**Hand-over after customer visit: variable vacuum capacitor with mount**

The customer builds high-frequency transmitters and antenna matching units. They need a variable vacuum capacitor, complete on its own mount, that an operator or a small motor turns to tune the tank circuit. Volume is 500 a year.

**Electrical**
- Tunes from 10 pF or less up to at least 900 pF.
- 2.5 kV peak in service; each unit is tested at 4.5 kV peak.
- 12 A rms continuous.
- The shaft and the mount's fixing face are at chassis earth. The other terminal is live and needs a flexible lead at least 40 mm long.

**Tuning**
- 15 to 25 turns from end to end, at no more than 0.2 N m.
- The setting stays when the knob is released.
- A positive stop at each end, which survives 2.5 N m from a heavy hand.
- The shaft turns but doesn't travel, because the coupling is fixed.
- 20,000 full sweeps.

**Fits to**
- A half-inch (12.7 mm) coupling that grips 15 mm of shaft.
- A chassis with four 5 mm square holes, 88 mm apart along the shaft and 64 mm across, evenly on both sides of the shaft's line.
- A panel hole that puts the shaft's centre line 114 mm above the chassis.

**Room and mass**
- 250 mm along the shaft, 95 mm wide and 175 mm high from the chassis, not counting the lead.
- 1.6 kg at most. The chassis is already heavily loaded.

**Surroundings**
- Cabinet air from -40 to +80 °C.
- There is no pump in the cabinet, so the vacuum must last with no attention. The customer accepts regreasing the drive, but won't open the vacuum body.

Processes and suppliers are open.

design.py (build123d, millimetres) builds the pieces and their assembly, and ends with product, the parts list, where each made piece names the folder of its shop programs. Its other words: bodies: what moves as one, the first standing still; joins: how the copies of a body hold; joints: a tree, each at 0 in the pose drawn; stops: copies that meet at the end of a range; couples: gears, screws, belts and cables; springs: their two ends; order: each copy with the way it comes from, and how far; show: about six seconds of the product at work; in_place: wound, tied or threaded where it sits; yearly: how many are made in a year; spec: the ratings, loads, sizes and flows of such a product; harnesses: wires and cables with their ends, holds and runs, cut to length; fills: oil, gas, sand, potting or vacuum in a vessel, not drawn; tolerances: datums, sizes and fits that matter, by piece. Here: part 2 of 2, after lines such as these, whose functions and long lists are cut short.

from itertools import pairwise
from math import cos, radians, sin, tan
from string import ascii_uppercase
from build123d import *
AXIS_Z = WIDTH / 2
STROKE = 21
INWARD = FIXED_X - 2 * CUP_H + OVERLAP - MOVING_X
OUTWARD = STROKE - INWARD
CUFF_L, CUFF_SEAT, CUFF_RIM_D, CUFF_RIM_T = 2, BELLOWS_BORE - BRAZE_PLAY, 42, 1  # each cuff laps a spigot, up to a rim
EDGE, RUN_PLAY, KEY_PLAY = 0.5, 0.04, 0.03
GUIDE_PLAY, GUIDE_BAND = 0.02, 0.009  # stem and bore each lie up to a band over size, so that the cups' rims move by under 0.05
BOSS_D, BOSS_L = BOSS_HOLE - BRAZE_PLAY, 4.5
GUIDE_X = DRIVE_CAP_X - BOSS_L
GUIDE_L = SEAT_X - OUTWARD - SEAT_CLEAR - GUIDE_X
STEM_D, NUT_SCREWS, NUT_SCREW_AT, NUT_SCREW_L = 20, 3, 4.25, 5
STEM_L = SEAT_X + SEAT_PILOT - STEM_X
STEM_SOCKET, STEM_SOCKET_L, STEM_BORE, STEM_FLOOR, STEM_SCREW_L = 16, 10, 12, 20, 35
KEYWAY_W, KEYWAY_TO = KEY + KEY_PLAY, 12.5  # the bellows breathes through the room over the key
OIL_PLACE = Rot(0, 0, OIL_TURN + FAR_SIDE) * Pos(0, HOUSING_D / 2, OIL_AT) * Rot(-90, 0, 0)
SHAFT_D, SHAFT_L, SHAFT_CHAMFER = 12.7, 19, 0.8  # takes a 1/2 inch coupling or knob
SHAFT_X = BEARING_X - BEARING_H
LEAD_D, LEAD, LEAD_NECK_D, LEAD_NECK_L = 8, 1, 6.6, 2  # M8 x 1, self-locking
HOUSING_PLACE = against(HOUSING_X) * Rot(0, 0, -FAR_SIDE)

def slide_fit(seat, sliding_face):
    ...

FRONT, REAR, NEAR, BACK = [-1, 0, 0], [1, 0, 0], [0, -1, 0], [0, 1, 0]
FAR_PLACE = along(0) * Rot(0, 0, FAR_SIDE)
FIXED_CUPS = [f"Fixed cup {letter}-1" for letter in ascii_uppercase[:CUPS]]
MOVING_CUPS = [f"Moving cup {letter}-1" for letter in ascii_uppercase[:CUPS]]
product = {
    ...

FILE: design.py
    "tolerances": {
        "Guide": slide_fit([0, CUFF_RIM_D / 2 - EDGE, BOSS_L], [0, STEM_D / 2, GUIDE_L / 2]),
        "Stem": slide_fit([0, STEM_BORE / 2, STEM_L], [0, (STEM_D - GUIDE_PLAY) / 2, STEM_L / 2]),
    },
    "spec": {
        "mates": [["Shaft end-1", "shaft 12.7", [SHAFT_X - SHAFT_L, 0, AXIS_Z], FRONT], ["Base-1", "holes 88 x 64"]],  # the holes are square
        "vacuum": ["Drive envelope-1", "Fixed envelope-1", "Drive bead-1", "Fixed bead-1", "Drive cap-1", "Fixed cap-1", "Guide-1", "Bellows-1", "Seat-1",
                   "Carrier cone-1", "Mounting shell-1", *FIXED_CUPS, *MOVING_CUPS],
        # Only the bare body is baked, and the glass seals set the heat in use. 5 kV is the peak test voltage, 3 kV the working one.
        "mbar": 1e-7, "bake_c": 350, "range_c": [-55, 100], "volts": 5000, "picofarads": [7, 1000], "grams": 1580,
        # Air and bellows pull with 90 to 130 N; the drive is rated for 210 N, which takes under 0.2 N m, and its stops for a hand's 3 N m.
        "work": [{"drive": "tune", "by": "finger", "out": "mesh", "travel": STROKE, "newtons": 210}],
        "flows": [{"of": "air", "bar": 0, "in": (HOUSING_PLACE * OIL_PLACE * Pos(0, 0, -1)).position,
                   "out": (FAR_PLACE * Pos((STEM_D / 2 + KEYWAY_TO) / 2, 0, GUIDE_X + GUIDE_L)).position, "bore": 2}],
        "loads": [{"joint": "tune", "newton_metres": 3}, {"on": "Seat-1", "newtons": 210, "way": REAR}, {"in": "Drive envelope-1", "bar": 1}],
    },
    "show": [
        {"move": {"tune": 360 * OUTWARD / LEAD}, "seconds": 2},
        {"move": {"tune": -360 * INWARD / LEAD}, "seconds": 3},
        {"move": {"tune": 0}, "seconds": 1.5},
    ],
}
